# Small six-axis robot arm, 7 kg

**Who needs it and why**
- Machine shops and small assembly plants that load machines and move parts between stations.
- They run the arms themselves, pay for every repair and have their own fitters.

**What it must do**
- Carry 7 kg, with the load's centre up to 100 mm in front of the tool face.
- Reach 883 mm from the shoulder axis to the tool face.
- Swing through at least 300° about the base.
- Turn at 200°/s or more in the three main joints, and 270°/s or more in the three wrist joints.
- Return to a taught point within ±0.05 mm.

**Where it works**
- Indoors, 0 to 40 °C, in dust and coolant splash: IP65 in service.
- Bolted to a concrete floor on its own base plate, within 1.2 × 1.2 m of floor.
- Arm and plate under 240 kg together, for the plants' 250 kg hoists.
- No wires or hoses outside the moving arm, where they could snag.

**What it must fit**
- Tools to ISO 9409-1-63-4-M6.
- Six 24 V tool wires and a 4 mm air line, offered near the wrist.
- Our existing control cabinet: 220 V single phase, servo drives for 2.4 kW of motors in all. One motor cable and one encoder cable end in a size 48B heavy-duty connector at the rear of the arm.

**Running in and repair**
- Each arm is run in on its plate with the wiring in view, then closed.
- Motors, bearings and seals are catalogue items.
- Changing a motor or mending a broken wire is a job for the plant's fitters. One broken wire must not mean rewiring the whole arm.

**Volume and cost**
- 400 a year.
- Works cost up to €7,000 with the plate, without the cabinet.

**Design reasoning**

## What full stretch asks of the shoulder

The worst static case is the arm held out level. The links are 340 mm from shoulder (J2) to elbow (J3), then 358 mm along and 40 mm across to the wrist centre, then 183 mm to the tool face. Stretched, that is 340 + √(358² + 40²) + 183 = 883 mm.

With its centre 100 mm further out, the load asks 7 × 9.81 × 0.983 = 68 N m of J2. The links add about 115 N m by estimate, so J2 needs 183 N m. J3 needs about 82 N m in the same way.

## Forks, so that the wires have a side of their own

The harness must pass every joint up to the wrist without hanging outside. One-sided joints are the lighter choice. But the J2 motor lies on the joint's axis, and its hub fills the reducer's 36 mm bore, so no wire can pass there.

I therefore make turret, upper arm and forearm as forks. The far side of J2, J3 and J5 holds the reducer, the near side a support bearing. At J2 and J3 that bearing sits on a hollow trunnion, 140 and 70 mm in the bore, and the wires go through it. With the three near covers off, the wires at both joints are in view for running in.

## Six drives from 2.4 kW

Backlash rules out ordinary planetary gearboxes: 3 arc minutes at 883 mm is 0.77 mm, against ±0.05 mm. All six joints get hollow strain wave reducers with crossed roller output bearings.

The motors are 750, 750, 400, 200, 150 and 150 W, which uses up the 2.4 kW. At 80% of rated motor torque, J2 gives 2.39 × 100 × 0.8 = 191 N m, but its reducer is rated at 178. J3 gives 1.27 × 96 × 0.8 = 98 N m behind a reducer rated at 82. Those ratings are for life at 2,000 rpm, and over a cycle the reducers bear a mean of 281 and 113. A larger J2 motor would break the power limit. A larger reducer would thicken the shoulder. J2 therefore stays open: reducer life and motor heat over the hardest cycle must be worked out before release. If either fails, the links must get lighter; a larger reducer would help only its own life, not the motor's heat.

J1 lifts nothing. Its 395 N m peak accelerates about 14 kg m², half of it payload (7 × 0.983² = 6.8), to 220°/s in roughly 0.14 s.

With the wrist bent square, J4 and J5 each hold 7 × 9.81 × 0.283 = 19 N m plus about 4 for the wrist itself, against ratings of 33 and 40. J6 is rated at 29 N m, and a load 100 mm off its axis asks 7.

At J2's peak of 433 N m, each of the twelve M5 screws in its output carries 433 / (0.036 × 12) = 1.0 kN. A clamp of 10 kN a screw, which takes class 12.9, holds 1.5 kN by friction at 0.15.

## Getting the motors out of the wires' way

A motor on the J1 axis would block the only path up from the floor. It hangs beside the axis and drives by belt, and the harness rises through an acetal sleeve in the reducer. Acetal loosens in a press fit when cold, so the sleeve is screwed down.

J4 also needs a clear centre, and its motor shaft is only 45 mm off the axis. Hardened spur gears of 34 and 56 teeth bridge that distance, in a closed grease room.

J6 could have its motor in the wrist. The reducer's input ends about 110 mm from the J5 axis, and the motor's body alone is 104 mm long, so it would fill the wrist up to that axis and bring wires across J5. The motor stays in the forearm. A belt and a pair of mitre gears carry the drive across J5, and no wire goes beyond it. Bending J5 then turns J6 by one eightieth, which the controller takes out.

## Castings without dies

The links are hollow and open on several sides, with bearing seats at odd places. Die casting would give thinner walls. But six dies at an assumed €60,000 each add €900 to every arm in the first year, and steel cores cannot be drawn from these closed rooms.

At 400 a year I choose sand castings in A356 with sand cores, and mill only the seats. Every link parts on its middle plane with draft to both sides, has walls mostly 5 to 8 mm thick and carries 3 mm of stock on machined faces. The covers are cast too.

The shoulder hub, the trunnions and the reducers' pulleys are turned from 6061, and motor plates and brackets are laser cut. One shoulder cover fits both sides, and J5 and J6 share a motor plate. These choices serve the cost target.

## Keeping coolant out

Every joint has a lip seal. Cast aluminium would wear under the lip, so at J1 and J4 the lip runs on a hardened sleeve bonded to the casting. The shoulder hub and the bevel cartridge, under lips of J2 and J5, are still drawn in bare 6061 and must be hard anodised. On the reducer side of J3 and J5 only the reducer's own seal faces the splash; its maker has to confirm that it can. Cast covers sit on silicone gaskets. The base's flat plates squeeze 3 mm foam to 2 mm, set by steel rings round the screws.

## Plate and floor

Plate and corner pads are 20 mm steel and weigh about 150 kg. In 25 mm they would weigh 187 kg and leave only 53 kg for the arm. The plate is 900 mm square. The pads reach out beyond its corners, so that their twelve M16 anchors stand clear of it and can be tightened from above.

## Wires that twist

Loose PTFE-insulated wires twist as they pass J1, J3 and J4, and bend in a loop at J2. J1 turns 174° either way over 350 mm, about 500° a metre. J3 turns 112° either way over 160 mm, about 700° a metre. One thick jacketed cable would be too stiff for that. Only the encoders' screened data pairs, 2.6 mm thick, and the 4 mm air hose twist along with the wires.

The wiring is four harnesses, joined at plug pairs in the base and in the upper arm's knee, so a damaged section can be unplugged from the rest. Six tool wires and the air hose end at the far forearm cover.

## Building and repairing it

The base is built with its J1 drive, the turret is set on top and the body harness is drawn through. The J2 motor and reducer are joined on the bench and slid into the upper arm. The arm is lowered between the turret's cheeks, and hub and trunnion close the joint from each side. Elbow, forearm and wrist follow.

The belts of J3, J5 and J6 lie under side covers. The J2 motor comes out through its trunnion, and the J4 motor through the elbow's back.

## Check against the brief

- **7 kg, centred 100 mm out:** to be tested at full stretch. By estimate J2 needs 183 N m, 3% over its reducer's rating and only 4% under the 191 its motor gives, if the closed casting sheds the heat at 40 °C. J3 is just at its rating. The sums of life and heat come before the test. Acceleration draws on the peaks, 433 and 178 N m.
- **Reach:** met, 883 mm.
- **Swing:** met, ±174°, with a hard stop one degree beyond.
- **Speeds:** to be tested under full load. The ratios are chosen for 220°/s at J1, the slowest main joint, and 300°/s at J5, the slowest wrist joint. J3 asks most of its motor, 6,000 rpm at 375°/s.
- **±0.05 mm:** to be tested.
- **IP65 and 0 to 40 °C:** to be tested, with all covers on.
- **Floor space:** met, 1,054 mm square over the pads, against 1,200.
- **Mass:** met. I budget 205 kg, 55 of it for the arm. Adding up the links gives nearer 61 kg, so 211 kg in all, against 240.
- **No outside wires:** met with covers on, as far as the forearm's outlets. From there the tool's own lead and hose cross J5 and J6 outside, and the buyer has yet to say whether that will do.
- **Tool face, tool wires and air, cabinet connector, 2.4 kW:** met, with the standard's four M6 and two more on a 63 mm circle, six wires and a 4 mm hose, size 48B, and motors of 2,400 W in all.
- **Wiring in view for running in:** partly met. It is in view at the shoulder, upper arm and forearm. Inside the base and the elbow, side plates and a cap would close it in, so these too wait on the plate until the arm is run in. The stretches through the J1 and J4 reducers stay hidden, and so do the J6 motor's plugs and the ends of the tool wires and air hose, on the forearm's far side. Can the buyer run the arm in with these unseen?
- **Catalogue motors, bearings and seals:** met for motors and bearings. Some seals, such as 150 × 176 × 6 mm, are uncommon sizes, and their supply is to be confirmed.
- **Repair by fitters:** met for the motors of J4 to J6, if the tool is taken off first: without their brakes J4 and J5 let it drop. Those of J2 and J3 take their brakes with them and let the arm fall from wherever it stands, so it must first hang in slings from the plant's hoist. The J1 motor and belt come out downward, so the arm must first be unbolted from its plate. Will the buyer accept that for this one motor? The harness changes in sections, but whether the body section can be drawn out past the fitted upper arm is to be tested.
- **€7,000:** not costed. Pieces and labour must be priced before release. Sand castings, laser-cut plates, shared pieces and bought drives serve it.

Two more weak spots remain. The life of the twisting wires, J3's above all, is to be tested. J4 to J6 and the forward end of J3 have no hard stop and rely on the controller. At J3 an overrun could crush a hand between forearm and upper arm, so that end needs a rubber-faced stop. Its place and the depth of its rubber are still to be worked out for full speed and load: 7 kg at 4.2 m/s alone bring 62 J.

J3's forward stop is not yet in the model that follows, and no arm is released without it.

design.py (build123d, millimetres) builds the pieces and their assembly, and ends with product, the parts list, where each made piece names the folder of its shop programs. Its other words: bodies: what moves as one, the first standing still; joins: how the copies of a body hold; joints: a tree, each at 0 in the pose drawn; couples: gears, screws, belts and cables; order: each copy with the way it comes from, and how far; show: about six seconds of the product at work; stands: false if it is held, hung or bolted down; mounted: what a wall, door or bench holds; yearly: how many are made in a year; spec: the ratings, loads, sizes and flows of such a product; drives: what moves each axis; tools: tool points with their payload; unit: two parts of one bought reducer or screw; harnesses: wires and cables with their ends, holds and runs, cut to length. Part 1 of 5:

FILE: design.py
"""Six-axis industrial arm, 7 kg payload and 883 mm reach, bolted to its run-in plate with the covers over its wiring off."""
import math
from collections import defaultdict, namedtuple
from functools import cache

from build123d import *


# ---------------------------------------------------------------- axes
FOOT_Z = 40  # top of the run-in plate
SHOULDER_H = 461  # foot to J2
UPPER_L = 340  # J2 to J3
ELBOW_OFFSET = 40  # J3 to the J4 line
FORE_L = 358  # J3 to J5, along J4
FLANGE_L = 183  # J5 to the tool face
POSE = {"J1": 30, "J2": 30, "J3": -29, "J4": -5, "J5": 0, "J6": 0}
RANGE = {"J1": (-174, 174), "J2": (-125, 85), "J3": (-60, 165), "J4": (-180, 180), "J5": (-120, 120), "J6": (-360, 360)}
SPEED = {"J1": 220.8, "J2": 270, "J3": 375, "J4": 308, "J5": 300, "J6": 342}

# Each link has x forward and y along its hinge; -y is the near (cable) side, +y the far (reducer) side.
BASE = Location((0, 0, FOOT_Z), (0, 0, -POSE["J1"]))
TURRET = Location((0, 0, FOOT_Z + SHOULDER_H))
ARM = TURRET * Rot(0, -POSE["J2"], 0)
ELBOW = ARM * Pos(0, 0, UPPER_L) * Rot(0, -POSE["J3"], 0)
FORE = ELBOW * Pos(FORE_L, 0, ELBOW_OFFSET) * Rot(POSE["J4"], 0, 0)

# ---------------------------------------------------------------- shop practice
DRAFT = math.tan(math.radians(1.2))  # all links part at y = 0
STOCK = 3  # on machined faces of castings
RIM_W = 7.5  # cover rims
GASKET_FREE, GASKET_T = 1.5, 1.25  # silicone, 40 Shore A, under cast covers: as cut, and squeezed by 0.4 N m on each M3
FOAM_FREE, FOAM_T = 3, 2  # closed-cell foam under flat plates: as cut, and squeezed down to the stop rings
O_RING_CORD = 1.5
PLAY = 0.04  # off the diameter of a spigot that slides home
N7, K7 = 0.02, 0.01  # off a bore that grips a large bearing, and a small one
K5 = 0.01  # on a journal that a bearing grips
MILLED = 0.06  # on a seat too large for the boring head
FLOAT = 0.25  # round a support bearing's carrier, which lines up on the reducer's axis before it is tightened
LEAD = 0.5  # lead-in chamfers
LIP_LEAD = (1, 3)  # ISO 6194-1: depth and length of the cone on a shaft that enters its seal against the lip
EDGE_BREAK = 0.4  # on cut edges that a hand meets
DOWEL = (8, 28)  # ISO 8734, m6: two in the foot, and the J1 stop pin
DOWEL_SEAT = DOWEL[0] - 0.01  # reamed for a press
WEAR_WALL = 1.5  # hardened sleeves on the cast spigots that lip seals run on
# Mastering: a ground pin drops into a groove across the seam of J1, J2 and J4, and through a lug into a reamed hole at J3 and J5.
# J2 then stands at J2_MASTER, the others at 0. J6 is set by a gauge on two holes in the wrist, which takes the flange's dowel hole.
ZERO_PIN, ZERO_DEPTH, J2_MASTER = 5, 8, 30

# ---------------------------------------------------------------- bought drive units
# AC servos with brake and absolute encoder, on the standard 40, 60 and 80 flanges
Servo = namedtuple("Servo", "watts torque frame length flange pcd screw pilot pilot_h shaft shaft_l key key_l grams")
SERVO_750 = Servo(750, 2.39, 80, 121, 8, 90, 6, 70, 3, 19, 35, 6, 25, 2900)  # J1 and J2
SERVO_400 = Servo(400, 1.27, 60, 115, 7, 70, 5, 50, 3, 14, 30, 5, 25, 1600)  # J3
SERVO_200 = Servo(200, 0.64, 60, 92, 7, 70, 5, 50, 3, 14, 30, 5, 25, 1200)  # J4
SERVO_150 = Servo(150, 0.48, 40, 104, 5, 46, 4, 30, 2.5, 8, 25, 3, 16, 750)  # J5 and J6

# Strain wave units with a hollow input and a crossed roller output. Heights count from the flange's seat.
class Reducer(namedtuple("Reducer", "size od flange pcd count screw body depth out_z length bore shaft out_d out_pcd out_count out_screw in_d in_pcd in_screw grams")):
    @property
    def in_z(self):
        return self.out_z + 1 - self.length


SIZE_32 = Reducer(32, 147, 11, 132, 12, 5, 115, 32.5, 25, 65.5, 36, 44, 97, 72, 12, 5, 54, 45, 4, (3060, 900, 400))  # J1 and J2
SIZE_25 = Reducer(25, 115, 9, 102, 12, 4, 90, 27.5, 21, 55.5, 29, 35, 76, 57, 12, 4, 42, 35.5, 3, (1428, 420, 190))  # J3
SIZE_20 = Reducer(20, 95, 8, 84, 12, 3, 74, 25.5, 19, 51.5, 21, 26, 62, 46, 8, 4, 34, 27.5, 3, (938, 276, 120))  # J4 and J5
SIZE_17 = Reducer(17, 84, 7, 74, 12, 3, 64, 28.5, 20, 56.5, 19, 24, 54, 33, 12, 3, 32, 25.5, 3, (680, 200, 120))  # J6
OUT_PILOT = 2.5  # how deep an output sits in its link
REDUCTION = {"J1": 80, "J2": 100, "J3": 80, "J4": 50, "J5": 80, "J6": 80}

# Round-tooth belts: pitch, width, teeth of belt, motor pulley and driven pulley, centre distance
Belt = namedtuple("Belt", "pitch width teeth driver driven centres")
BELT_1 = Belt(5, 9, 68, 28, 42, 81.74)
BELT_3 = Belt(5, 9, 95, 30, 36, 154.93)
BELT_5 = Belt(3, 6, 100, 30, 40, 97.38)
BELT_6 = Belt(3, 6, 145, 52, 52, 139.5)
# by pitch: land under the pitch line, back over it, groove depth and width, pulley face, pulley flange
Tooth = namedtuple("Tooth", "land back depth width face flange")
TOOTH = {5: Tooth(0.57, 1.1, 2.2, 3, 10.5, 1.5), 3: Tooth(0.38, 0.8, 1.3, 2, 7, 1)}
PINION_TEETH, GEAR_TEETH, SPUR_MODULE = 34, 56, 1  # J4
MITRE_TEETH, MITRE_MODULE, MITRE_SPIRAL, MITRE_BACK = 24, 1.5, 35, 34  # J6
MITRE_SHIM = (10, 16, 0.5)  # DIN 988, picked from 0.2 to 0.8 for the backlash that is felt at the cross shaft

# ---------------------------------------------------------------- base (origin under J1, on the foot)
BASE_H, BASE_HALF, BASE_REAR, BASE_WALL = 254, 113, -130, 7
FOOT_R, BELLY_R, NECK_R = 166, 151, 116  # the front's radius at the foot, half way up and at the seam
FOOT_FLANGE = (-152, 112, 143, 14)  # from x, to x, half width, thickness
FOOT_BOLTS = ((-128, 82), (-128, 128))  # x and y of the four M12
FOOT_DOWELS = ((-23, -128), (-23, 128))
DOWEL_TRAVEL = 2  # the first dowel stands in a reamed hole, the second in a slot that points at it
DECK_Z, DECK_T = 236, 10  # seat of the J1 reducer
J1_SEAL = (190, 210, 8)
STOP_PIN_R, STOP_TAB_W, STOP_T = 83, 6, 5  # the turret's pin meets the tab one degree past each end of J1
STOP_R, STOP_W, STOP_ARC, STOP_SCREWS, STOP_SLIP = 95, 14, 68, (-52, -20, 20, 52), 12  # its segment; angles from the rear
J1_PAD_Z, J1_PLATE_T = 172, 8
TENSION_X = 154  # face of the belt tension screw's boss
SIDE_PLATE = (-90, 58, 22, 202, 6)  # x, x, z, z, corner
REAR_PLATE = (-96, 96, 24, 218, 8)  # y, y, z, z, corner
BOTTOM_PLATE = (-121, 150, -103, 103, 62)
SHEET_T, SIDE_T, REAR_T = 2, 4, 8

# ---------------------------------------------------------------- turret (origin on J2)
RIM_Y = 124  # cover faces of turret and upper arm
SEAM_Z = BASE_H + 1 - SHOULDER_H
CHEEK_R, CHEEK_IN, CHEEK_FLOOR = 94, 100, 110
KEYHOLE = ((0, 0, CHEEK_R, -420), (-37, -147, 20, 0), (37, -147, 20, -420))  # hubs: x, z, radius, flank radius
CREST_Z, TURRET_WALL = -92, 6
LEDGE_Z, LEDGE_FRONT, LEDGE_HALF = -104, 94, 37  # the buffer's seat
BUFFER_X, BUFFER_SPAN = 66, 54  # its screws
J1_FACE = DECK_Z + SIZE_32.out_z - SHOULDER_H
TURRET_FLOOR, LID_Z, LID_OPENING = J1_FACE + 13, -128, 88
J2_BEARING, J2_SEAL = (150, 176, 13), (150, 176, 6)

# ---------------------------------------------------------------- upper arm (origin on J2, z toward J3)
DRUM_R, DRUM_HALF, ARM_WALL = 93, 98, 5.5
ARM_TOP, ARM_KNEE, ARM_WAIST = (0, UPPER_L, 72), (-96, 128, 58), (459, -34, -520)
KIDNEY = ((*ARM_TOP, 800), (*ARM_KNEE, 0), (*ARM_WAIST, 0))
NECK_FRONT, NECK_BACK, NECK_CROWN = (85, 34), (1500, 45), 3  # blend radii at the parting and at the sides
NECK_ROWS = (-0.1, 0.15, 0.38, 0.55, 0.7, 0.85, 1)  # sections, from past the parting to a side
FORK_IN, FORK_FLOOR, FORK_R = 62, 69, 108
J2_SEAT = DRUM_HALF - SIZE_32.out_z
J2_MOTOR_Y = 23
J3_FACE = 57.5  # the reducer's output
J3_SEAT = J3_FACE + SIZE_25.out_z - SIZE_25.flange
J3_BELT_ANGLE, J3_PAD_Y, J3_PLATE_T, J3_LUG_W = 242, 96, 8, 12
J3_BOSS_Y = 94
J3_BEARING, J3_SEAL = (80, 100, 10), (80, 100, 7)

# ---------------------------------------------------------------- elbow (origin on J3)
BARREL_R, ELBOW_HALF, NOSE_R, ELBOW_WALL = 60, 60, 58, 5.5
ELBOW_REAR, NOSE_REAR, NOSE_FACE = -61, 44, 130
CHIN_ROWS = ((NOSE_REAR, -7, 46), (74, 1, 46), (104, 17, 49), (NOSE_FACE + STOCK, 35.5, 55))  # x, height and radius of the chin
KEEL_ROWS = ((ELBOW_REAR - STOCK, 49, -53, 53, 22), (0, 51, -55, 56, 24), (45, 47, -49, 60, 26), (72, 36, -36, 62, 28))  # x, half width, bottom, top, corner
KEEL_CROWN = 280
J4_SEAT, J4_MOTOR_X, BULKHEAD_T = 110, 54, 8
J4_MOTOR_Z = ELBOW_OFFSET - SPUR_MODULE * (PINION_TEETH + GEAR_TEETH) / 2
J4_SEAL, SLEEVE_SEAL = (85, 100, 6), (19, 28, 5)
ELBOW_FLOOR = 47.5  # under the J3 output screws
PAD_X, PAD_Z = 80, 101  # accessory pad
J3_ZERO_AT = (57, 54)

# ---------------------------------------------------------------- forearm and wrist (origin on J5)
FORE_HALF, FORE_IN, FORE_FLOOR, FORE_WALL = 88, 54, 60, 5
FORE_SIDE = ((0, 0, 64, 0), (-164, 32, 36, 0), (-164, -32, 36, 0))
J4_FACE = J4_SEAT + SIZE_20.out_z - FORE_L
ROOT_X, ROOT_FLOOR = NOSE_FACE + 1 - FORE_L, J4_FACE + 10
CROTCH_X, CROTCH_Z, CROTCH_ANGLE = -70, 11, 30  # the wedge that the wrist swings round
WRIST_HALF, WRIST_HIGH, WRIST_R, WRIST_FACE = 52, 50, 46, 128
J5_FACE = WRIST_HALF - OUT_PILOT
J5_SEAT = J5_FACE + SIZE_20.out_z - SIZE_20.flange
J5_PAD_Y, J6_PAD_Y, CAP_SEAT, WRIST_PLATE_T = 83, 66, 64, 6
J5_ZERO_AT = (71, 0)
J6_GAUGE_AT = ((108, 4), (108, 23))
J5_BEARING, J5_SEAL = (40, 52, 7), (75, 88, 5)
NOSE_D, NOSE_PLATE_T, NOSE_PILOT = 98, 8, 8
TOOL_D, TOOL_RIM, TOOL_RECESS, TOOL_PCD, TOOL_T = 80, 7, 40, 63, 17  # ISO 9409-1-63-4-M6: rim h8, recess H7
J6_SEAT = FLANGE_L - TOOL_T - SIZE_17.out_z
J6_SEAL = (80, 92, 6)
CROSS_BEARING, CROSS_SEAL = (12, 28, 8), (12, 24, 7)  # 6001
SHAFT_BEARING, SHAFT_SEAL = (17, 30, 7), (17, 27, 5)  # 6903

# ---------------------------------------------------------------- covers
COVER_WALL, COVER_GRIP, COVER_STOCK = 3.5, 5, 2
SHOULDER_COVER_H, ARM_COVER_H, FORE_COVER_H, ELBOW_CAP_H = 22, 14, 30, 18

# ---------------------------------------------------------------- harness fittings
TIE_SPAN = 19  # between the two screws of a tie bracket
TURRET_TIE_Y, ELBOW_TIE_Z, FORE_TIE_Y = -35, 32.5, 21.5  # they stand between a reducer's output screws
SPACER, SHORT_SPACER = (4.3, 8, 15), (5.3, 8, 6)
PORT_M = 12  # fine thread of the air unions and of the tool socket
AIR_IN_AT, AIR_OUT_AT, TOOL_SOCKET_AT = (58, 58), (-166, -24), (-166, 24)  # on the rear plate and the far forearm cover

# ---------------------------------------------------------------- run-in plate
PLATE_SIDE, PLATE_T, PLATE_SHIFT = 900, 20, -18
PAD_SIDE, PAD_AT, ANCHOR_SPAN = 190, 432, 130
CORNER_AT, CORNER_SPAN = 394, 54  # the four screws that hold each pad
SPARE_HOLES = ((302, 413, 20), (286, 358, 17.5), (226, 342, 17.5), (98, 268, 17.5), (264, 260, 15), (195, 252, 15),
               (92, 222, 15), (120, 198, 15), (246, 196, 15), (210, 168, 15), (288, 192, 15), (178, 140, 15))  # for other models: x, y, diameter


# ================================================================ sketch and feature helpers
UP = (Align.CENTER, Align.CENTER, Align.MIN)
DOWN = (Align.CENTER, Align.CENTER, Align.MAX)


def facing(way, x=0, y=0, z=0):
    """The plane through a point that looks along way."""
    normal = [(way[0] + "1" if axis == way[1] else 0) for axis in "XYZ"]
    return Plane((x, y, z), x_dir=(0, 1, 0) if way[1] == "X" else (1, 0, 0), z_dir=tuple(map(int, normal)))


def radial(radius, degrees, centre=(0, 0)):
    return centre[0] + radius * math.cos(math.radians(degrees)), centre[1] + radius * math.sin(math.radians(degrees))


def bolt_circle(pcd, count, start=0):
    return tuple(radial(pcd / 2, start + 360 * k / count) for k in range(count))


def grid(xs, ys):
    return tuple((x, y) for x in xs for y in ys)


def oblong(x0, x1, y0, y1, r):
    """The hubs of a rectangle with round corners."""
    return ((x1 - r, y0 + r, r, 0), (x1 - r, y1 - r, r, 0), (x0 + r, y1 - r, r, 0), (x0 + r, y0 + r, r, 0))


def outline(hubs, inset=0):
    """A tangent outline, anticlockwise round hubs (x, y, radius, flank). flank is the radius of the arc to the next hub: 0 straight, negative hollow."""
    flanks = []
    for (x0, y0, r0, flank), (x1, y1, r1, _) in zip(hubs, hubs[1:] + hubs[:1]):
        a, b = Vector(x0, y0), Vector(x1, y1)
        span, along = (b - a).length, (b - a).normalized()
        out = Vector(along.Y, -along.X)
        if flank:
            run = (span ** 2 + (flank - r0) ** 2 - (flank - r1) ** 2) / (2 * span)
            centre = a + along * run - out * math.copysign(math.sqrt((flank - r0) ** 2 - run ** 2), flank * (flank - r0) * (flank - r1))
            n0, n1 = (a - centre) / (flank - r0), (b - centre) / (flank - r1)
        else:
            n0 = n1 = along * ((r0 - r1) / span) + out * math.sqrt(1 - ((r0 - r1) / span) ** 2)
        flanks.append((a + n0 * (r0 - inset), n0, b + n1 * (r1 - inset), n1, flank))
    edges = []
    for (start, n0, end, n1, flank), following in zip(flanks, flanks[1:] + flanks[:1]):
        edges.append(Edge.make_tangent_arc(start, (-n0.Y, n0.X), end) if flank else Edge.make_line(start, end))
        edges.append(Edge.make_tangent_arc(end, (-n1.Y, n1.X), following[0]))
    return Wire(edges)


def cornered(points):
    """The edges of an open line through points (x, y) or (x, y, corner radius)."""
    spots, edges = [Vector(*p[:2]) for p in points], []
    at = spots[0]
    for before, here, after, point in zip(spots, spots[1:], spots[2:], points[1:]):
        come, go = (here - before).normalized(), (after - here).normalized()
        back = point[2] * math.tan(math.radians(come.get_angle(go)) / 2) if len(point) > 2 else 0
        edges.append(Edge.make_line(at, here - come * back))
        if back:
            edges.append(Edge.make_tangent_arc(here - come * back, come, here + go * back))
        at = here + go * back
    return edges + [Edge.make_line(at, spots[-1])]


def swept(hubs, flank, plane=Plane.XZ):
    """A solid whose flank, points (inset, height[, corner radius]), runs round an outline."""
    faces = [Face(outline(hubs, inset)).moved(Pos(0, 0, height)) for inset, height in (flank[0], flank[-1])]
    for edge in outline(hubs).edges():
        ahead = edge % 0
        across = Plane(edge @ 0, x_dir=(-ahead.Y, ahead.X, 0), z_dir=ahead)
        for stroke in cornered(flank):
            if edge.geom_type == GeomType.LINE:
                faces.append(Face.extrude(across * stroke, edge @ 1 - edge @ 0))
            else:
                faces.append(Face.revolve(across * stroke, math.degrees(edge.length / edge.radius), Axis(edge.arc_center, (edge @ 0 - edge.arc_center).cross(ahead))))
    return plane * Solid(Shell(faces)).fix()


def drafted(hubs, half, edge=0, inset=0):
    """A side outline (x, z) made solid to both sides of the parting, with draft and an edge radius."""
    if not edge:
        return swept(hubs, ((inset, -half), (inset - DRAFT * half, 0), (inset, half)))
    return swept(hubs, ((inset + edge + 0.5, -half), (inset, -half, edge), (inset - DRAFT * half, 0), (inset, half, edge), (inset + edge + 0.5, half)))


def prism(hubs, low, high, edge=0, plane=Plane.XZ, inset=0):
    """An outline made solid between two heights, with an edge radius at both ends."""
    if not edge:
        return swept(hubs, ((inset, low), (inset, high)), plane)
    return swept(hubs, ((inset + edge + 0.5, low), (inset, low, edge), (inset, high, edge), (inset + edge + 0.5, high)), plane)


def half_section(points):
    """The face to revolve about z, from points (radius, z[, corner radius])."""
    return Plane.XZ * Face(Wire(cornered((*points, points[0]))))


def turned(points, plane=Plane.XY):
    return plane * Solid.revolve(half_section(points), 360, Axis.Z)


def blended(one, other, radius, cut=False):
    """Two bodies joined, or one cut by the other, with a fillet along their seam."""
    whole = (one.cut(other) if cut else one.fuse(other)).solid()
    skins = one.shell(), other.shell()
    return whole.fillet(radius, [e for e in whole.edges() if all(skin.distance_to(e @ 0.5) < 1e-3 for skin in skins)]).solid()


def rod(d, way, level, length, at=(0, 0)):
    """A cylinder that starts at level and runs along way."""
    return Solid.make_cylinder(d / 2, length, Site(way, level, (at,)).plane)


# ================================================================ machined features, shared with the programs
PITCH = {3: 0.5, 4: 0.7, 5: 0.8, 6: 1, 8: 1.25, 10: 1.5, 12: 1.75, 16: 2}
TAP_DRILL = {3: 2.5, 4: 3.3, 5: 4.2, 6: 5, 8: 6.8, 10: 8.5, 12: 10.2, 16: 14}
CLEAR = {3: 3.4, 4: 4.5, 5: 5.5, 6: 6.6, 8: 9, 10: 11, 12: 13.5, 16: 18}


class Site(namedtuple("Site", "way level points", defaults=(((0, 0),),))):
    """Places on a face that looks along way. Points are (y, z), (x, z) or (x, y)."""

    @property
    def planes(self):
        axis = "XYZ".index(self.way[1])
        return [facing(self.way, *p[:axis], self.level, *p[axis:]) for p in self.points]

    @property
    def plane(self):
        return self.planes[0]

    def raised(self, by):
        return self._replace(level=self.level + by * int(self.way[0] + "1"))

    def only(self, *which):
        return self._replace(points=tuple(self.points[k] for k in which))

    def without(self, *which):
        return self.only(*(k for k in range(len(self.points)) if k not in which))


class Tapped(namedtuple("Tapped", "site m depth through", defaults=(0,))):
    """Threads of that depth: blind, or drilled through a wall of the thickness given."""

    @property
    def drilled(self):
        return self.through + 3.6 * PITCH[self.m] if self.through else self.depth + 3 * PITCH[self.m]

    def tools(self):
        core = TAP_DRILL[self.m] / 2
        thread = self.depth + 2 * PITCH[self.m] * (self.depth == self.through)
        return [turned(((0, 0), (self.m / 2, 0), (self.m / 2, -thread), (core, -thread), (core, -self.drilled), (0, -self.drilled - 0.364 * core)), p) for p in self.site.planes]


class Drilled(namedtuple("Drilled", "site d depth")):
    """Through holes."""

    def tools(self):
        return [Solid.make_cylinder(self.d / 2, self.depth, p.offset(-self.depth)) for p in self.site.planes]


class Bored(namedtuple("Bored", "site d depth lead", defaults=(0,))):
    """A flat-bottomed bore, with a lead-in chamfer if something fits in it."""

    def tools(self):
        r = self.d / 2
        mouth = ((r + self.lead, 0), (r, -self.lead)) if self.lead else ((r, 0),)
        return [turned(((0, 0), *mouth, (r, -self.depth), (0, -self.depth)), p) for p in self.site.planes]


class Slotted(namedtuple("Slotted", "site d depth travel")):
    """A blind slot for a pin, longer than wide by travel along the site's second axis, with a lead-in chamfer."""

    @property
    def hubs(self):
        (u, v), = self.site.points
        return tuple((u, v + end, self.d / 2, 0) for end in either_way(self.travel))

    def tools(self):
        ends = tuple((0, end, self.d / 2, 0) for end in either_way(self.travel))
        return [swept(ends, ((0, -self.depth), (0, -LEAD), (-LEAD, 0)), self.site.plane)]


class Milled(namedtuple("Milled", "way level box height", defaults=(7,))):
    """A face or pocket: all that stands up to height above level inside box (u0, u1, v0, v1, corner radius) is milled away."""

    def tools(self):
        u0, u1, v0, v1, r = self.box
        middle = Site(self.way, self.level, (((u0 + u1) / 2, (v0 + v1) / 2),))
        return [prism(oblong((u0 - u1) / 2, (u1 - u0) / 2, (v0 - v1) / 2, (v1 - v0) / 2, r), 0, self.height, plane=middle.plane)]


class Spigot(namedtuple("Spigot", "site d depth clear")):
    """A round boss: all round it is milled away to that depth, out to the diameter clear."""

    def tools(self):
        r = self.d / 2
        return [turned(((r - 2 * LEAD, 0), (self.clear / 2, 0), (self.clear / 2, -self.depth), (r, -self.depth), (r, -2 * LEAD)), self.site.plane)]


class Notched(namedtuple("Notched", "site toward depth length", defaults=(ZERO_DEPTH, 12))):
    """A groove for the mastering pin: round at the site, it runs out toward that angle of the site's plane."""

    def tools(self):
        return [prism(((0, 0, ZERO_PIN / 2, 0), (*radial(self.length, self.toward), ZERO_PIN / 2, 0)), -self.depth, 0, plane=self.site.plane)]


def machine(*features):
    """Cuts features from the part that is being built."""
    add([tool for feature in features for tool in feature.tools()], mode=Mode.SUBTRACT)


def flange_threads(reducer, way, level, depth, through=0, at=(0, 0)):
    """The threads for a reducer's flange screws."""
    return Tapped(Site(way, level, tuple((at[0] + u, at[1] + v) for u, v in bolt_circle(reducer.pcd, reducer.count, 15))), reducer.screw, depth, through)


def output_holes(reducer, way, level, depth):
    """The holes for the screws that go into a reducer's output."""
    return Drilled(Site(way, level, bolt_circle(reducer.out_pcd, reducer.out_count)), CLEAR[reducer.out_screw], depth)


def earth_points(way, level, points, wall):
    """Bare spot faces at that level and their M5 threads, one for each earth wire."""
    site = Site(way, level, points)
    return Bored(site.raised(4), 11, 4), Tapped(site, 5, wall, wall)


def wear_seat(seal):
    """The diameter of the spigot that a wear sleeve is bonded on."""
    return seal[0] - 2 * WEAR_WALL - MILLED


def either_way(span):
    return -span / 2, span / 2


def rim_points(hubs, count, start):
    """Screws evenly spaced along the middle of a rim, the first nearest to start."""
    line = outline(hubs, RIM_W / 2)
    first = line.param_at_point(line.closest_points(start)[0])
    return tuple((round(p.X, 2), round(p.Y, 2)) for p in (line @ ((first + k / count) % 1) for k in range(count)))


def shrunk(box, by, r=None):
    return box[0] + by, box[1] - by, box[2] + by, box[3] - by, r or box[4] - by


def corners(box, inset):
    return grid((box[0] + inset, box[1] - inset), (box[2] + inset, box[3] - inset))


def both_sides(level, points=((0, 0),)):
    return Site("-Y", -level, points), Site("+Y", level, points)


# ================================================================ base
SIDE_WINDOW, REAR_WINDOW, BOTTOM_WINDOW = shrunk(SIDE_PLATE, 18, 14), shrunk(REAR_PLATE, 17, 12), shrunk(BOTTOM_PLATE, 13)
BASE_FOOT = Milled("-Z", 0, (-165, 175, -150, 150, 5))
BASE_RECESS = Milled("-Z", 7, shrunk(BOTTOM_PLATE, -1), 7)
BASE_PADS = [Milled("-Z", J1_PAD_Z, (46, 121, y - 12, y + 12, 10), 4) for y in (-54, 54)]
BASE_PAD_THREADS = Tapped(Site("-Z", J1_PAD_Z, grid((68, 102), (-56, 56))), 6, 14)
BASE_BOTTOM_THREADS = Tapped(Site("-Z", BASE_RECESS.level, grid((-55, 15, 85), (-96.5, 96.5)) + grid((-114.5, 143.5), (-38, 38))), 4, 8, 8)
BASE_BOLT_SEATS = Bored(Site("+Z", FOOT_FLANGE[3] + 6, grid(*FOOT_BOLTS)), 25, 7)
BASE_BOLT_HOLES = Drilled(Site("-Z", 0, grid(*FOOT_BOLTS)), CLEAR[12], FOOT_FLANGE[3] + 1)
BASE_DOWEL_HOLE = Bored(Site("-Z", 0, FOOT_DOWELS[:1]), DOWEL[0] + 0.05, 10)
BASE_DOWEL_SLOT = Slotted(Site("-Z", 0, FOOT_DOWELS[1:]), BASE_DOWEL_HOLE.d, BASE_DOWEL_HOLE.depth, DOWEL_TRAVEL)
BASE_BOND_SEAT = BASE_BOLT_SEATS._replace(site=BASE_BOLT_SEATS.site._replace(points=((-95, FOOT_BOLTS[1][1]),)))  # the outside earth screw
BASE_BOND_THREAD = Tapped(Site("-Z", 0, BASE_BOND_SEAT.site.points), 5, BASE_BOLT_HOLES.depth, BASE_BOLT_HOLES.depth)
BASE_EARTH_SEATS, BASE_EARTH_THREADS = earth_points("+Y", BASE_HALF - 8, grid((-63,), (110, 128)), 9)  # behind the far side plate
BASE_TOP = Milled("+Z", BASE_H, (-125, 125, -125, 125, 5))
BASE_SEAL_BORE = Bored(Site("+Z", BASE_H), J1_SEAL[1], J1_SEAL[2], LEAD)
BASE_DECK = Bored(Site("+Z", BASE_H - J1_SEAL[2]), 2 * STOP_R + STOP_W + 1, BASE_H - J1_SEAL[2] - DECK_Z)
BASE_STOP_THREADS = Tapped(Site("+Z", DECK_Z, tuple(radial(STOP_R, 180 + angle) for angle in STOP_SCREWS)), 5, DECK_T, DECK_T)
BASE_NOTCH = Notched(Site("+Z", BASE_H, ((ZERO_PIN / 2 - NECK_R, 0),)), 180)
BASE_J1_BORE = Bored(Site("+Z", DECK_Z), SIZE_32.body + MILLED, DECK_T, LEAD)
BASE_J1_THREADS = flange_threads(SIZE_32, "+Z", DECK_Z, DECK_T, DECK_T)
BASE_BACK = Milled("-X", BASE_REAR, shrunk(REAR_PLATE, -4), 4)
BASE_REAR_THREADS = Tapped(Site("-X", BASE_REAR, grid((-88, 88), (32, 121, 210)) + grid((0,), (32, 210))), 5, 10, 10)
BASE_SIDE_THREADS = [Tapped(site, 5, 8, 8) for site in both_sides(BASE_HALF, corners(SIDE_PLATE, 9))]
TENSION_SITE = Site("+X", TENSION_X, ((0, J1_PAD_Z - J1_PLATE_T / 2),))
BASE_TENSION_SEAT = Milled("+Z", J1_PAD_Z - 14, (TENSION_X, TENSION_X + 24, -22, 22, 11), 39)
BASE_TENSION_HOLE = Drilled(TENSION_SITE, CLEAR[5], 22)


def base_cone(inset):
    """The bellied cone that forms the front and the neck."""
    with BuildPart() as cone:
        with BuildSketch(Plane.XZ):
            with BuildLine():
                belly = ThreePointArc((inset - FOOT_R, -20), (inset - BELLY_R, 125), (inset - NECK_R, BASE_H))
                Polyline(belly @ 1, (inset - NECK_R, BASE_H + 20), (0, BASE_H + 20), (0, -20), belly @ 0)
            make_face()
        revolve(axis=Axis.Z)
    return cone.solid()


@cache
def base_skin():
    x0, x1, half, thick = FOOT_FLANGE
    with BuildPart() as skin:
        add(base_cone(0) & prism(oblong(BASE_REAR + 8, 200, -30, 300, 1), -BASE_HALF, BASE_HALF))
        add(drafted(((-30, -5, 10, 0), (-30, 234, 10, 0), (BASE_REAR + 23, 222, 22, 0), (BASE_REAR + 11, -5, 10, 0)), BASE_HALF, 7))
        add(prism(oblong(*shrunk(REAR_PLATE, -2)), BASE_REAR - STOCK, BASE_REAR + 8, plane=Plane.YZ))
        add(drafted(oblong(125, TENSION_X + STOCK, J1_PAD_Z - 12, J1_PAD_Z + 23, 5), 8, 3))
        flange = ((x1 - 12, 12 - half, 12, 3000), (x1 - 12, half - 12, 12, 0), (x0 + 12, half - 12, 12, 3000), (x0 + 12, 12 - half, 12, 0))
        add(prism(flange, -15, 30, plane=Plane.XY) & drafted(oblong(-200, 200, -30, thick, 5), half + 1))
        add(drafted(oblong(-200, 200, 1 - STOCK, BASE_H + STOCK - 1, 5), half + 1), mode=Mode.INTERSECT)
    return skin.solid()


@cache
def base_room():
    inner = BASE_HALF - BASE_WALL - 1
    with BuildPart() as room:
        add(base_cone(BASE_WALL) & prism(oblong(-40, 200, 15, DECK_Z - DECK_T, 6), -inner, inner, 4))
        add(prism(oblong(BASE_REAR + 10, -20, 15, DECK_Z - DECK_T, 6), -inner, inner, 4))
        for y in (-56, 56):  # ribs that carry the motor plate
            add(prism(oblong(58, 150, y - 7, y + 7, 5), J1_PAD_Z - STOCK, DECK_Z, plane=Plane.XY), mode=Mode.SUBTRACT)
        add(turned(((0, 220), (54.5, 220), (54.5, DECK_Z + STOCK), (100, DECK_Z + STOCK, 3), (100, BASE_H + 8), (0, BASE_H + 8))))
        add(prism(oblong(*BOTTOM_WINDOW), -8, 20, plane=Plane.XY))
        add(prism(oblong(*SIDE_WINDOW), -BASE_HALF - 1, BASE_HALF + 1))
        (x, low), (_, high) = BASE_EARTH_THREADS.site.points
        add(prism(oblong(x - 24, x + 9, low - 9, high + 9, 7), -inner - 1, BASE_EARTH_THREADS.depth - inner), mode=Mode.SUBTRACT)  # earth lug
        add(prism(oblong(*REAR_WINDOW), BASE_REAR - 5, BASE_REAR + 20, plane=Plane.YZ))
    return room.solid()


def make_base():
    with BuildPart() as base:
        add(base_skin())
        add(base_room(), mode=Mode.SUBTRACT)
        machine(BASE_FOOT, BASE_RECESS, *BASE_PADS, BASE_PAD_THREADS, BASE_BOTTOM_THREADS, BASE_BOLT_HOLES, BASE_DOWEL_HOLE, BASE_DOWEL_SLOT, BASE_BOND_THREAD)
        machine(BASE_TOP, BASE_SEAL_BORE, BASE_DECK, BASE_J1_BORE, BASE_J1_THREADS, BASE_STOP_THREADS, BASE_NOTCH, BASE_BOLT_SEATS, BASE_BOND_SEAT)
        machine(BASE_BACK, BASE_REAR_THREADS, *BASE_SIDE_THREADS, BASE_TENSION_SEAT, BASE_TENSION_HOLE, BASE_EARTH_SEATS, BASE_EARTH_THREADS)
    return base.part


# ================================================================ turret
SHOULDER_SCREWS = rim_points(KEYHOLE, 9, (0, CHEEK_R))
SADDLE = ((130, CREST_Z + 20, 20, 0), (130, 130, 20, 0), (-150, 130, 20, 0), (-150, -141, 20, 0), (40, CREST_Z - 30, -30, 0))  # slopes away behind, so that the arm clears it at +85
J1_TRACK = J1_SEAL[2] + 1  # length of the seal's spigot
TURRET_SOLE = Bored(Site("-Z", SEAM_Z - J1_TRACK - 5), 200, 5)
TURRET_SPIGOT = Spigot(Site("-Z", SEAM_Z - J1_TRACK), wear_seat(J1_SEAL), J1_TRACK, 2 * NECK_R + 4)
TURRET_PIN_HOLE = Bored(Site("-Z", SEAM_Z - J1_TRACK, ((STOP_PIN_R, 0),)), DOWEL_SEAT, 20)
TURRET_J1_NOTCH = Notched(Site("-Z", SEAM_Z, BASE_NOTCH.site.points), 180)
J2_NOTCH_FLOOR = DRUM_R - ZERO_PIN / 2
TURRET_J2_NOTCH = Notched(Site("+Z", CHEEK_R + 1, ((0, CHEEK_IN + 5),)), -90, CHEEK_R + 1 - J2_NOTCH_FLOOR)
TURRET_HUB_FACE = Bored(Site("-Z", J1_FACE - OUT_PILOT - 4), 124, 4)
TURRET_PILOT = Bored(Site("-Z", J1_FACE - OUT_PILOT), SIZE_32.out_d, OUT_PILOT, LEAD)
TURRET_SLEEVE_BORE = Bored(Site("-Z", J1_FACE), 46, 17, LEAD)
TURRET_J1_HOLES = output_holes(SIZE_32, "-Z", J1_FACE, 17)
TURRET_TIE_THREADS = Tapped(Site("-Z", J1_FACE, grid(either_way(TIE_SPAN), (TURRET_TIE_Y,))), 4, TURRET_FLOOR - J1_FACE, TURRET_FLOOR - J1_FACE)
TURRET_SCREW_SEAT = Bored(Site("+Z", TURRET_FLOOR + 4), 86, 4)
TURRET_COLLAR_SEAT = Bored(Site("+Z", TURRET_FLOOR), 61, 3.2)
TURRET_WEB = TURRET_FLOOR - TURRET_COLLAR_SEAT.depth - J1_FACE
TURRET_SLEEVE_THREADS = Tapped(Site("-Z", J1_FACE, bolt_circle(53, 3, 105)), 3, TURRET_WEB, TURRET_WEB)
TURRET_LID_SEAT = Bored(Site("+Z", CREST_Z + 1), 112, CREST_Z + 1 - LID_Z)
TURRET_LID_THREADS = Tapped(Site("+Z", LID_Z, bolt_circle(100, 4, 45)), 5, 9, 9)
TURRET_LEDGE = Milled("+Z", LEDGE_Z, (28, LEDGE_FRONT + 14, -LEDGE_HALF - 2, LEDGE_HALF + 2, 11), CREST_Z + 1 - LEDGE_Z)
TURRET_BUFFER_THREADS = Tapped(Site("+Z", LEDGE_Z, grid((BUFFER_X,), either_way(BUFFER_SPAN))), 5, 10.5)
TURRET_RIMS = [Milled(way, level, (-105, 105, -180, 105, 5)) for way, level, _ in both_sides(RIM_Y)]
TURRET_FLANGE_SEATS = [Bored(site, 173.4, RIM_Y - CHEEK_FLOOR) for site in both_sides(RIM_Y)]
TURRET_J2_BORES = [Bored(site, J2_BEARING[0] + more, CHEEK_FLOOR - CHEEK_IN, LEAD) for site, more in zip(both_sides(CHEEK_FLOOR), (FLOAT, MILLED))]
TURRET_J2_THREADS = [Tapped(Site("-Y", -CHEEK_FLOOR, bolt_circle(162, 6)), 5, 10, 10), Tapped(Site("+Y", CHEEK_FLOOR, bolt_circle(162, 12)), 5, 10, 10)]
TURRET_EARTH_SEATS, TURRET_EARTH_THREADS = earth_points("-Y", 2 - CHEEK_FLOOR, grid((-24, 24), (-153,)), 8)
TURRET_COVER_THREADS = [Tapped(site, 3, 8) for site in both_sides(RIM_Y, SHOULDER_SCREWS)]


def turret_cone(inset, low):
    return turned(((0, low), (NECK_R - inset, low), (NECK_R - inset, -160 - inset / 3, 60 - inset), (50 - 1.2 * inset, -48), (0, -48)), Plane.XY.rotated((0, 0, 90)))


@cache
def turret_blank():
    """Cone and cheeks, before the saddle is taken out."""
    return blended(drafted(KEYHOLE, RIM_Y + STOCK), turret_cone(0, SEAM_Z - STOCK), 10)


@cache
def turret_skin():
    with BuildPart() as skin:
        add(blended(turret_blank(), prism(SADDLE, -CHEEK_IN, CHEEK_IN, 6), 4, cut=True))
        add(rod(TURRET_SPIGOT.d + 2 * STOCK, "-Z", SEAM_Z, J1_TRACK + STOCK))
        add(drafted(oblong(60, LEDGE_FRONT - 1, LEDGE_Z - 38, LEDGE_Z + STOCK, 3.7), LEDGE_HALF, 3))
    return skin.solid()


@cache
def turret_room():
    wall, sole = TURRET_WALL, J1_FACE - OUT_PILOT
    with BuildPart() as room:
        add(turret_cone(wall, TURRET_FLOOR - 3) & prism(oblong(-NECK_R, NECK_R, SEAM_Z, 0, 1), wall + 1 - CHEEK_FLOOR, CHEEK_FLOOR - wall - 1))
        add(prism(oblong(-42, 42, -146, -88, 10), -RIM_Y, RIM_Y))  # cable windows
        add(prism(KEYHOLE, -CHEEK_IN, CHEEK_IN, 3, inset=wall))  # the cheeks' roots are hollow
        add(prism(SADDLE, -CHEEK_IN - wall, CHEEK_IN + wall, 11, inset=-wall), mode=Mode.SUBTRACT)
        add(turned(((0, LID_Z - 9), (60, LID_Z - 9, 4), (62, CREST_Z), (0, CREST_Z))), mode=Mode.SUBTRACT)  # ring under the lid
        add(prism(oblong(40, 110, LEDGE_Z - 17, CREST_Z, 4), -LEDGE_HALF - 8, LEDGE_HALF + 8, 3), mode=Mode.SUBTRACT)  # pad under the ledge
        add(rod(84, "+Z", J1_FACE, TURRET_FLOOR + STOCK - J1_FACE), mode=Mode.SUBTRACT)
        well = TURRET_LID_SEAT.d / 2 - STOCK  # the lid's well is cored, with stock on its wall and floor
        add(turned(((0, LID_Z - 12), (LID_OPENING / 2, LID_Z - 12), (LID_OPENING / 2, LID_Z + STOCK), (well, LID_Z + STOCK, 3), (well, CREST_Z + 4), (0, CREST_Z + 4))))
        add(turned(((0, -170), (20, -170), (20, sole - STOCK), (60, sole - STOCK), (60, sole + 2, 3), (88, sole + 2, 4), (88, SEAM_Z - 13), (0, SEAM_Z - 13))))
        add(prism(oblong(STOP_PIN_R - 7, STOP_PIN_R + 15, -13, 13, 5), SEAM_Z - J1_TRACK - STOCK, J1_FACE + 2, plane=Plane.XY), mode=Mode.SUBTRACT)  # boss of the stop pin
        for side in (-1, 1):
            pocket = prism(KEYHOLE, *sorted((side * (CHEEK_FLOOR - 1), side * (RIM_Y + 4))), inset=RIM_W)
            add(pocket - rod(180, "+Y", -CHEEK_FLOOR - STOCK, 2 * (CHEEK_FLOOR + STOCK)))
        add(rod(J2_BEARING[0] - 2 * STOCK, "+Y", -RIM_Y, 2 * RIM_Y))
    return room.solid()


def make_turret():
    with BuildPart() as turret:
        add(turret_skin())
        add(turret_room(), mode=Mode.SUBTRACT)
        machine(TURRET_SOLE, TURRET_SPIGOT, TURRET_HUB_FACE, TURRET_PILOT, TURRET_SLEEVE_BORE, TURRET_J1_HOLES, TURRET_TIE_THREADS, TURRET_PIN_HOLE, TURRET_J1_NOTCH)
        machine(TURRET_SCREW_SEAT, TURRET_COLLAR_SEAT, TURRET_SLEEVE_THREADS, TURRET_LID_SEAT, TURRET_LID_THREADS, TURRET_LEDGE, TURRET_BUFFER_THREADS, TURRET_J2_NOTCH)
        machine(*TURRET_RIMS, *TURRET_FLANGE_SEATS, *TURRET_J2_BORES, *TURRET_J2_THREADS, *TURRET_COVER_THREADS, TURRET_EARTH_SEATS, TURRET_EARTH_THREADS)
    return turret.part


BUFFER_BOX, BUFFER_FOOT, BUFFER_W = (-8, 26, -35, 35, 4), 7, 38  # from the middle between its screws
BUFFER_CROWN = (21.3, -50, 81)  # x, z and radius: the hollow of the upper arm's neck, as it lands


def make_buffer():
    """NBR, 90 Shore A. Two degrees past its forward limit the upper arm lands on the whole crown, 87 from J2."""
    x0, x1, y0, y1, corner = BUFFER_BOX
    x, z, crown = BUFFER_CROWN
    with BuildPart() as buffer:
        with BuildSketch(), Locations(((x0 + x1) / 2, 0)):
            RectangleRounded(x1 - x0, BUFFER_W, corner)
        extrude(amount=z + crown + 1, taper=1)
        add(rod(2 * crown, "+Y", y0, y1 - y0, (x, z)), mode=Mode.INTERSECT)
        fillet(buffer.faces().sort_by(Axis.Z)[-1].edges(), 2)
        with BuildSketch(), Locations(((x0 + x1) / 2, 0)):
            RectangleRounded(x1 - x0 + 2, y1 - y0, corner)
        extrude(amount=BUFFER_FOOT, taper=1)
        with Locations(*grid((0,), either_way(BUFFER_SPAN))):
            Hole(SHORT_SPACER[1] / 2)
    return buffer.part


# ================================================================ upper arm
J3_AT = (0, UPPER_L)
J3_MOTOR_AT = radial(BELT_3.centres, J3_BELT_ANGLE, J3_AT)


def by_j3_motor(along, across):
    """A point of the upper arm, measured from the J3 motor along and across its belt."""
    return radial(across, J3_BELT_ANGLE + 90, radial(along, J3_BELT_ANGLE, J3_MOTOR_AT))


ARM_SCREWS = rim_points(KIDNEY, 8, (0, UPPER_L + 72))
FORK_GAP = ((*J3_AT, FORK_R, 0), (90, 440, 30, 0), (-150, 440, 30, 0), (-170, 305, 30, 0))  # open behind, for the forearm at +165
J3_PLATE_SLOTS = grid((-20, 20), (-41, 41))
DRUM_BRIDGE, ARM_BRIDGE = radial(70, 127), by_j3_motor(-38, 0)  # cast bars, each with a horn for a cable tie
ARM_RIMS = [Milled(way, level, (-165, 80, 60, 420, 5)) for way, level, _ in both_sides(RIM_Y)]
ARM_COVER_THREADS = [Tapped(site, 3, 8) for site in both_sides(RIM_Y, ARM_SCREWS)]
ARM_BEARING_BORE = Bored(Site("-Y", -DRUM_HALF), J2_BEARING[1] + MILLED, J2_BEARING[2] + J2_SEAL[2] + 1, LEAD)
ARM_BOSS_FACE = Bored(Site("-Y", -J3_BOSS_Y - 4, (J3_AT,)), 114, 4)
ARM_TRUNNION_BORE = Bored(Site("-Y", -J3_BOSS_Y, (J3_AT,)), J3_BEARING[0] + FLOAT, J3_BOSS_Y - FORK_IN, LEAD)
ARM_TRUNNION_THREADS = Tapped(Site("-Y", -J3_BOSS_Y, tuple(radial(47, 30 + 60 * k, J3_AT) for k in range(6))), 4, 12)
ARM_SEAL_BORE = Bored(Site("+Y", DRUM_HALF), J2_SEAL[1], J2_SEAL[2], LEAD)
ARM_J2_SEAT = Bored(Site("+Y", J2_SEAT + 4), 154, 4)
ARM_J2_BORE = Bored(Site("+Y", J2_SEAT), SIZE_32.body + MILLED, 11, LEAD)
ARM_J2_THREADS = flange_threads(SIZE_32, "+Y", J2_SEAT, 11, 11)
ARM_J3_SEAT = Bored(Site("+Y", J3_SEAT + 4, (J3_AT,)), 120, 4)
ARM_J3_BORE = Bored(Site("+Y", J3_SEAT, (J3_AT,)), SIZE_25.body, J3_SEAT - FORK_IN, LEAD)
ARM_J3_THREADS = flange_threads(SIZE_25, "+Y", J3_SEAT, J3_SEAT - FORK_IN, J3_SEAT - FORK_IN, J3_AT)
ARM_PAD_THREADS = Tapped(Site("+Y", J3_PAD_Y, tuple(by_j3_motor(*p) for p in J3_PLATE_SLOTS)), 5, 12.5)
ARM_PADS = Bored(ARM_PAD_THREADS.site._replace(level=RIM_Y), 21, RIM_Y - J3_PAD_Y)
ARM_EARTH_SEATS, ARM_EARTH_THREADS = earth_points("-Y", -102, ((-119, 196), (-104, 196)), 8)
ARM_NOTCH = Notched(Site("+Y", DRUM_HALF, (radial(DRUM_R, 90 - J2_MASTER),)), J2_MASTER - 90)
ARM_ZERO_HOLE = Drilled(Site("+Y", FORK_IN + 14, ((J3_ZERO_AT[0], UPPER_L + J3_ZERO_AT[1]),)), ZERO_PIN, 13)


def arm_side(inset, half):
    """Drum, neck and cheek of the near side as one loft: the blends between them tighten outward."""
    sections = []
    for out in NECK_ROWS:
        front = NECK_FRONT[0] + (NECK_FRONT[1] - NECK_FRONT[0]) * out ** 2
        back = 1 / ((1 - out ** 4) / NECK_BACK[0] + out ** 4 / NECK_BACK[1])
        hubs = ((*ARM_TOP, 800), (*ARM_KNEE, -back), (0, 0, DRUM_R - 1, -front), (*ARM_WAIST, 0))
        sections.append(Plane.XZ.offset(out * half) * outline(hubs, inset - 1 - NECK_CROWN * (1 - out) * (1 + out / 4)))
    return Solid.make_loft(sections)


def doubled(near):
    """The near half and its mirror image."""
    half = near.split(Plane.XZ)
    return half.fuse(half.mirror(Plane.XZ)).solid()


@cache
def arm_skin():
    blank = arm_side(0, DRUM_HALF).fuse(swept(KIDNEY, ((-1, DRUM_HALF), (0.1, RIM_Y + STOCK)))).solid()
    lug = ((*ARM_ZERO_HOLE.site.points[0], 7, 0), (0.75 * J3_ZERO_AT[0], UPPER_L + 0.75 * J3_ZERO_AT[1], 12, 0))
    with BuildPart() as skin:
        add(doubled(blended(blank, prism(FORK_GAP, -FORK_IN, FORK_IN, 16), 5, cut=True)))
        add(prism(lug, -ARM_ZERO_HOLE.site.level, ARM_ZERO_HOLE.depth - ARM_ZERO_HOLE.site.level))
    return skin.solid()

@cache
def arm_room():
    inner = DRUM_HALF - ARM_WALL
    with BuildPart() as room:
        add(doubled(arm_side(ARM_WALL, inner)))
        add(rod(2 * DRUM_R, "+Y", J2_SEAT - 11, 40), mode=Mode.SUBTRACT)  # bulkhead of the J2 reducer
        add(rod(2 * DRUM_R, "-Y", -73, 30), mode=Mode.SUBTRACT)  # ring of the J2 bearing
        add(turned(((0, -DRUM_HALF - 4), (85, -DRUM_HALF - 4), (85, -60), (54.5, -60), (54.5, J2_SEAT + STOCK), (75, J2_SEAT + STOCK), (75, J2_SEAT - 1, 2),
                    (85, J2_SEAT - 1, 4), (85, DRUM_HALF + 4), (0, DRUM_HALF + 4)), facing("+Y")))
        add(prism(KIDNEY, -RIM_Y - 4, RIM_Y + 4, inset=RIM_W))
        add(prism(FORK_GAP, -FORK_FLOOR, FORK_FLOOR, 22, inset=-6), mode=Mode.SUBTRACT)
        for d, point in ((91, J3_AT), *[(12, point) for point in ARM_TRUNNION_THREADS.site.points]):  # the trunnion's boss, with a lug for each screw
            add(rod(d, "-Y", -FORK_IN, J3_BOSS_Y + STOCK - FORK_IN, point), mode=Mode.SUBTRACT)
        add(rod(117, "+Y", FORK_IN, J3_SEAT + STOCK - FORK_IN, J3_AT), mode=Mode.SUBTRACT)
        add(rod(J3_BEARING[0] - 2 * STOCK, "-Y", 4 - FORK_IN, 50, J3_AT))
        add(rod(SIZE_25.body - 2 * STOCK, "+Y", FORK_IN - 4, 50, J3_AT))
        floor = tuple((*by_j3_motor(*p), 4, 0) for p in ((8, -80), (8, 80), (-70, 80), (-70, -80)))
        add(prism(floor, FORK_IN + 1, FORK_FLOOR), mode=Mode.SUBTRACT)
        for along, across in J3_PLATE_SLOTS:  # lugs for the motor plate
            lug = ((*by_j3_motor(along, across), J3_LUG_W / 2, 0), (*by_j3_motor(along, across * 1.6), J3_LUG_W / 2, 0))
            add(prism(lug, -J3_PAD_Y - STOCK, 18 - J3_PAD_Y), mode=Mode.SUBTRACT)
        add(prism(((*by_j3_motor(-38, -65), 4, 0), (*by_j3_motor(-38, 65), 4, 0)), 84, 92, 2), mode=Mode.SUBTRACT)
        for across in (-1, 1):  # ribs from the trunnion's boss
            rib = ((*by_j3_motor(-115, 14 * across), 3, 0), (*by_j3_motor(-72, 62 * across), 3, 0))
            add(prism(rib, FORK_IN, 88), mode=Mode.SUBTRACT)
        add(prism(((*radial(75, 37, DRUM_BRIDGE), 5, 0), (*radial(75, 217, DRUM_BRIDGE), 5, 0)), 34, 44, 3), mode=Mode.SUBTRACT)
        add(rod(8, "-Y", -40, 20, DRUM_BRIDGE), mode=Mode.SUBTRACT)
        add(prism(((*ARM_BRIDGE, 3.5, 0), (*by_j3_motor(-20, 0), 4, 0)), 85, 91, 2), mode=Mode.SUBTRACT)
        x, z = ARM_EARTH_THREADS.site.points[1]
        add(prism(((x, z, 8, 0), (x - 40, z, 8, 0)), -ARM_EARTH_THREADS.site.level - ARM_EARTH_THREADS.depth, 1 - ARM_EARTH_THREADS.site.level), mode=Mode.SUBTRACT)  # earth lug
        for site in both_sides(RIM_Y - 18, ARM_SCREWS):
            add([Solid.make_cylinder(6, 24, p) for p in site.planes], mode=Mode.SUBTRACT)
    return room.solid()


def make_upper_arm():
    with BuildPart() as arm:
        add(arm_skin())
        add(arm_room(), mode=Mode.SUBTRACT)
        machine(*ARM_RIMS, *ARM_COVER_THREADS, ARM_NOTCH, ARM_ZERO_HOLE)
        machine(ARM_BEARING_BORE, ARM_BOSS_FACE, ARM_TRUNNION_BORE, ARM_TRUNNION_THREADS, ARM_EARTH_SEATS, ARM_EARTH_THREADS)
        machine(ARM_SEAL_BORE, ARM_J2_SEAT, ARM_J2_BORE, ARM_J2_THREADS, ARM_J3_SEAT, ARM_J3_BORE, ARM_J3_THREADS, ARM_PADS, ARM_PAD_THREADS)
    return arm.part


# ================================================================ elbow
J4_AT, J4_MOTOR_AT = (0, ELBOW_OFFSET), (0, J4_MOTOR_Z)
ELBOW_CAP = (-49, 49, -53, 53, 22)
ELBOW_WINDOW = (-40.5, 40.5, -45, 45, 15)
ELBOW_CAP_SCREWS = grid((-45.25, 45.25), (-28, 28))
ELBOW_BACK = Milled("-X", ELBOW_REAR, (-62, 62, -62, 62, 5))
ELBOW_CAP_THREADS = Tapped(Site("-X", ELBOW_REAR, ELBOW_CAP_SCREWS), 3, 8)
ELBOW_MOTOR_FACE = Milled("-X", J4_MOTOR_X, (-31, 31, J4_MOTOR_Z - 31, J4_MOTOR_Z + 31, 5.5), 4)
ELBOW_O_RING_SEAT = Bored(Site("-X", J4_MOTOR_X, (J4_MOTOR_AT,)), SERVO_200.pilot + 4, 0.8 * O_RING_CORD)  # keeps the grease in the gear room
ELBOW_MOTOR_PILOT = Bored(ELBOW_O_RING_SEAT.site.raised(-ELBOW_O_RING_SEAT.depth), SERVO_200.pilot, BULKHEAD_T - ELBOW_O_RING_SEAT.depth, 0.3)
ELBOW_MOTOR_THREADS = Tapped(Site("-X", J4_MOTOR_X, tuple(radial(SERVO_200.pcd / 2, 45 + 90 * k, J4_MOTOR_AT) for k in range(4))), 5, BULKHEAD_T, BULKHEAD_T)
ELBOW_NOSE_FACE = Milled("+X", NOSE_FACE, (-64, 64, -28, 104, 5))
ELBOW_SEAL_BORE = Bored(Site("+X", NOSE_FACE, (J4_AT,)), J4_SEAL[1], J4_SEAL[2], LEAD)
ELBOW_J4_SEAT = Bored(Site("+X", NOSE_FACE - J4_SEAL[2], (J4_AT,)), 97, NOSE_FACE - J4_SEAL[2] - J4_SEAT)
ELBOW_J4_BORE = Bored(Site("+X", J4_SEAT, (J4_AT,)), SIZE_20.body, 12, LEAD)
ELBOW_J4_THREADS = flange_threads(SIZE_20, "+X", J4_SEAT, 9, at=J4_AT)
ELBOW_SLEEVE_SEAL = Bored(Site("+X", J4_MOTOR_X + BULKHEAD_T, (J4_AT,)), SLEEVE_SEAL[1], SLEEVE_SEAL[2], LEAD)
ELBOW_SLEEVE_HOLE = Drilled(Site("+X", J4_MOTOR_X + BULKHEAD_T, (J4_AT,)), 21, 2 * BULKHEAD_T)
ELBOW_SIDES = [Milled(way, level, (-66, 66, -66, 66, 5)) for way, level, _ in both_sides(ELBOW_HALF)]
ELBOW_BEARING_BORE = Bored(Site("-Y", -ELBOW_HALF), J3_BEARING[1] - N7, J3_BEARING[2] + J3_SEAL[2] + 0.5, LEAD)
ELBOW_SCREW_SEAT = Bored(Site("-Y", ELBOW_FLOOR - 7), 87, 7)
ELBOW_PILOT = Bored(Site("+Y", ELBOW_HALF), SIZE_25.out_d, OUT_PILOT, LEAD)
ELBOW_SHAFT_RELIEF = Bored(Site("+Y", J3_FACE), SIZE_25.shaft + 3, 2.5)
ELBOW_J3_HOLES = output_holes(SIZE_25, "+Y", J3_FACE, 17)
ELBOW_TIE_THREADS = Tapped(Site("+Y", J3_FACE, grid(either_way(TIE_SPAN), (ELBOW_TIE_Z,))), 4, J3_FACE - ELBOW_FLOOR, J3_FACE - ELBOW_FLOOR)
ELBOW_WEB = J3_FACE - ELBOW_SHAFT_RELIEF.depth - ELBOW_FLOOR
ELBOW_EARTH_THREADS = Tapped(Site("+Y", ELBOW_FLOOR + ELBOW_WEB, grid((0,), (-7.5, 7.5))), 5, ELBOW_WEB, ELBOW_WEB)
ELBOW_ZERO_HOLE = Bored(Site("+Y", ELBOW_HALF, (J3_ZERO_AT,)), ZERO_PIN, ZERO_DEPTH)
ELBOW_NOTCH = Notched(Site("+X", NOSE_FACE, ((NOSE_R - 1.5, ELBOW_OFFSET),)), 0)
ELBOW_PAD = Milled("+Z", PAD_Z, (PAD_X - 30, PAD_X + 30, -16, 16, 5))
ELBOW_PAD_THREADS = Tapped(Site("+Z", PAD_Z, grid((PAD_X - 15, PAD_X + 15), (0,))), 6, 11)
ELBOW_GREASE_SEATS = Bored(Site("+Y", NOSE_R + 1, grid((72, 89), (ELBOW_OFFSET,))), 13, 4)  # inlet and vent
ELBOW_GREASE_THREADS = Tapped(ELBOW_GREASE_SEATS.site.raised(-ELBOW_GREASE_SEATS.depth), 6, 7, 7)


def elbow_nose():
    """Round about J4, with a chin for the pinion that fades out toward the forearm."""
    nose = Solid.make_loft([Plane.YZ.offset(x) * outline(((*J4_AT, NOSE_R, 300), (0, z, r, 300))) for x, z, r in CHIN_ROWS])
    nose = (nose & rod(1000, "+Z", -100, 250, (NOSE_REAR + 500.2, 0))).solid()  # crowned behind, for draft
    return nose.fillet(14, nose.faces().sort_by(Axis.X)[0].edges())


@cache
def elbow_skin():
    half = ELBOW_HALF + STOCK
    keel = Solid.make_loft([Plane.YZ.offset(x) * outline(tuple((*hub[:3], KEEL_CROWN * (k % 2)) for k, hub in enumerate(oblong(-y, y, low, high, r)))) for x, y, low, high, r in KEEL_ROWS])
    with BuildPart() as skin:
        add(blended(elbow_nose(), keel, 8))
        add(turned(((0, -half), (BARREL_R - 1.5, -half), (BARREL_R, 0), (BARREL_R - 1.5, half), (0, half)), Plane.XZ.rotated((0, 180, 0))))
        add(drafted(oblong(PAD_X - 24, PAD_X + 24, 85, PAD_Z + STOCK, 4), 9, 2))
        add(Solid.make_cone(7.5, 6, 20, facing("+Y", J3_ZERO_AT[0], half - 20, J3_ZERO_AT[1])))
    return skin.solid()


@cache
def elbow_room():
    with BuildPart() as room:
        add(rod(2 * (BARREL_R - ELBOW_WALL - 1), "+Y", -38, 80) - Solid.make_box(20, 100, 100, Plane((J4_MOTOR_X - STOCK, -50, -50))))
        add(prism(oblong(-20, J4_MOTOR_X - STOCK, -38, 51, 5), -37, 37, 4))
        add(prism(oblong(*ELBOW_WINDOW), ELBOW_REAR - 6, 0, plane=Plane.YZ))
        add(rod(J3_BEARING[1] - 2 * STOCK, "-Y", -30, ELBOW_HALF - 26))
        add(rod(SERVO_200.pilot - 2 * STOCK, "+X", 45, 43, J4_MOTOR_AT))  # room of the pinion
        front = J4_MOTOR_X + BULKHEAD_T
        gear_room = turned(((0, front), (48, front, 5), (48, J4_SEAT - 12, 4), (34, J4_SEAT - 12), (34, J4_SEAT + STOCK), (46, J4_SEAT + STOCK), (46, NOSE_FACE + 4), (0, NOSE_FACE + 4)), facing("+X", z=ELBOW_OFFSET))
        add(gear_room - prism(oblong(50, 105, 83, 100, 4), -8, 8, 3))
    return room.solid()
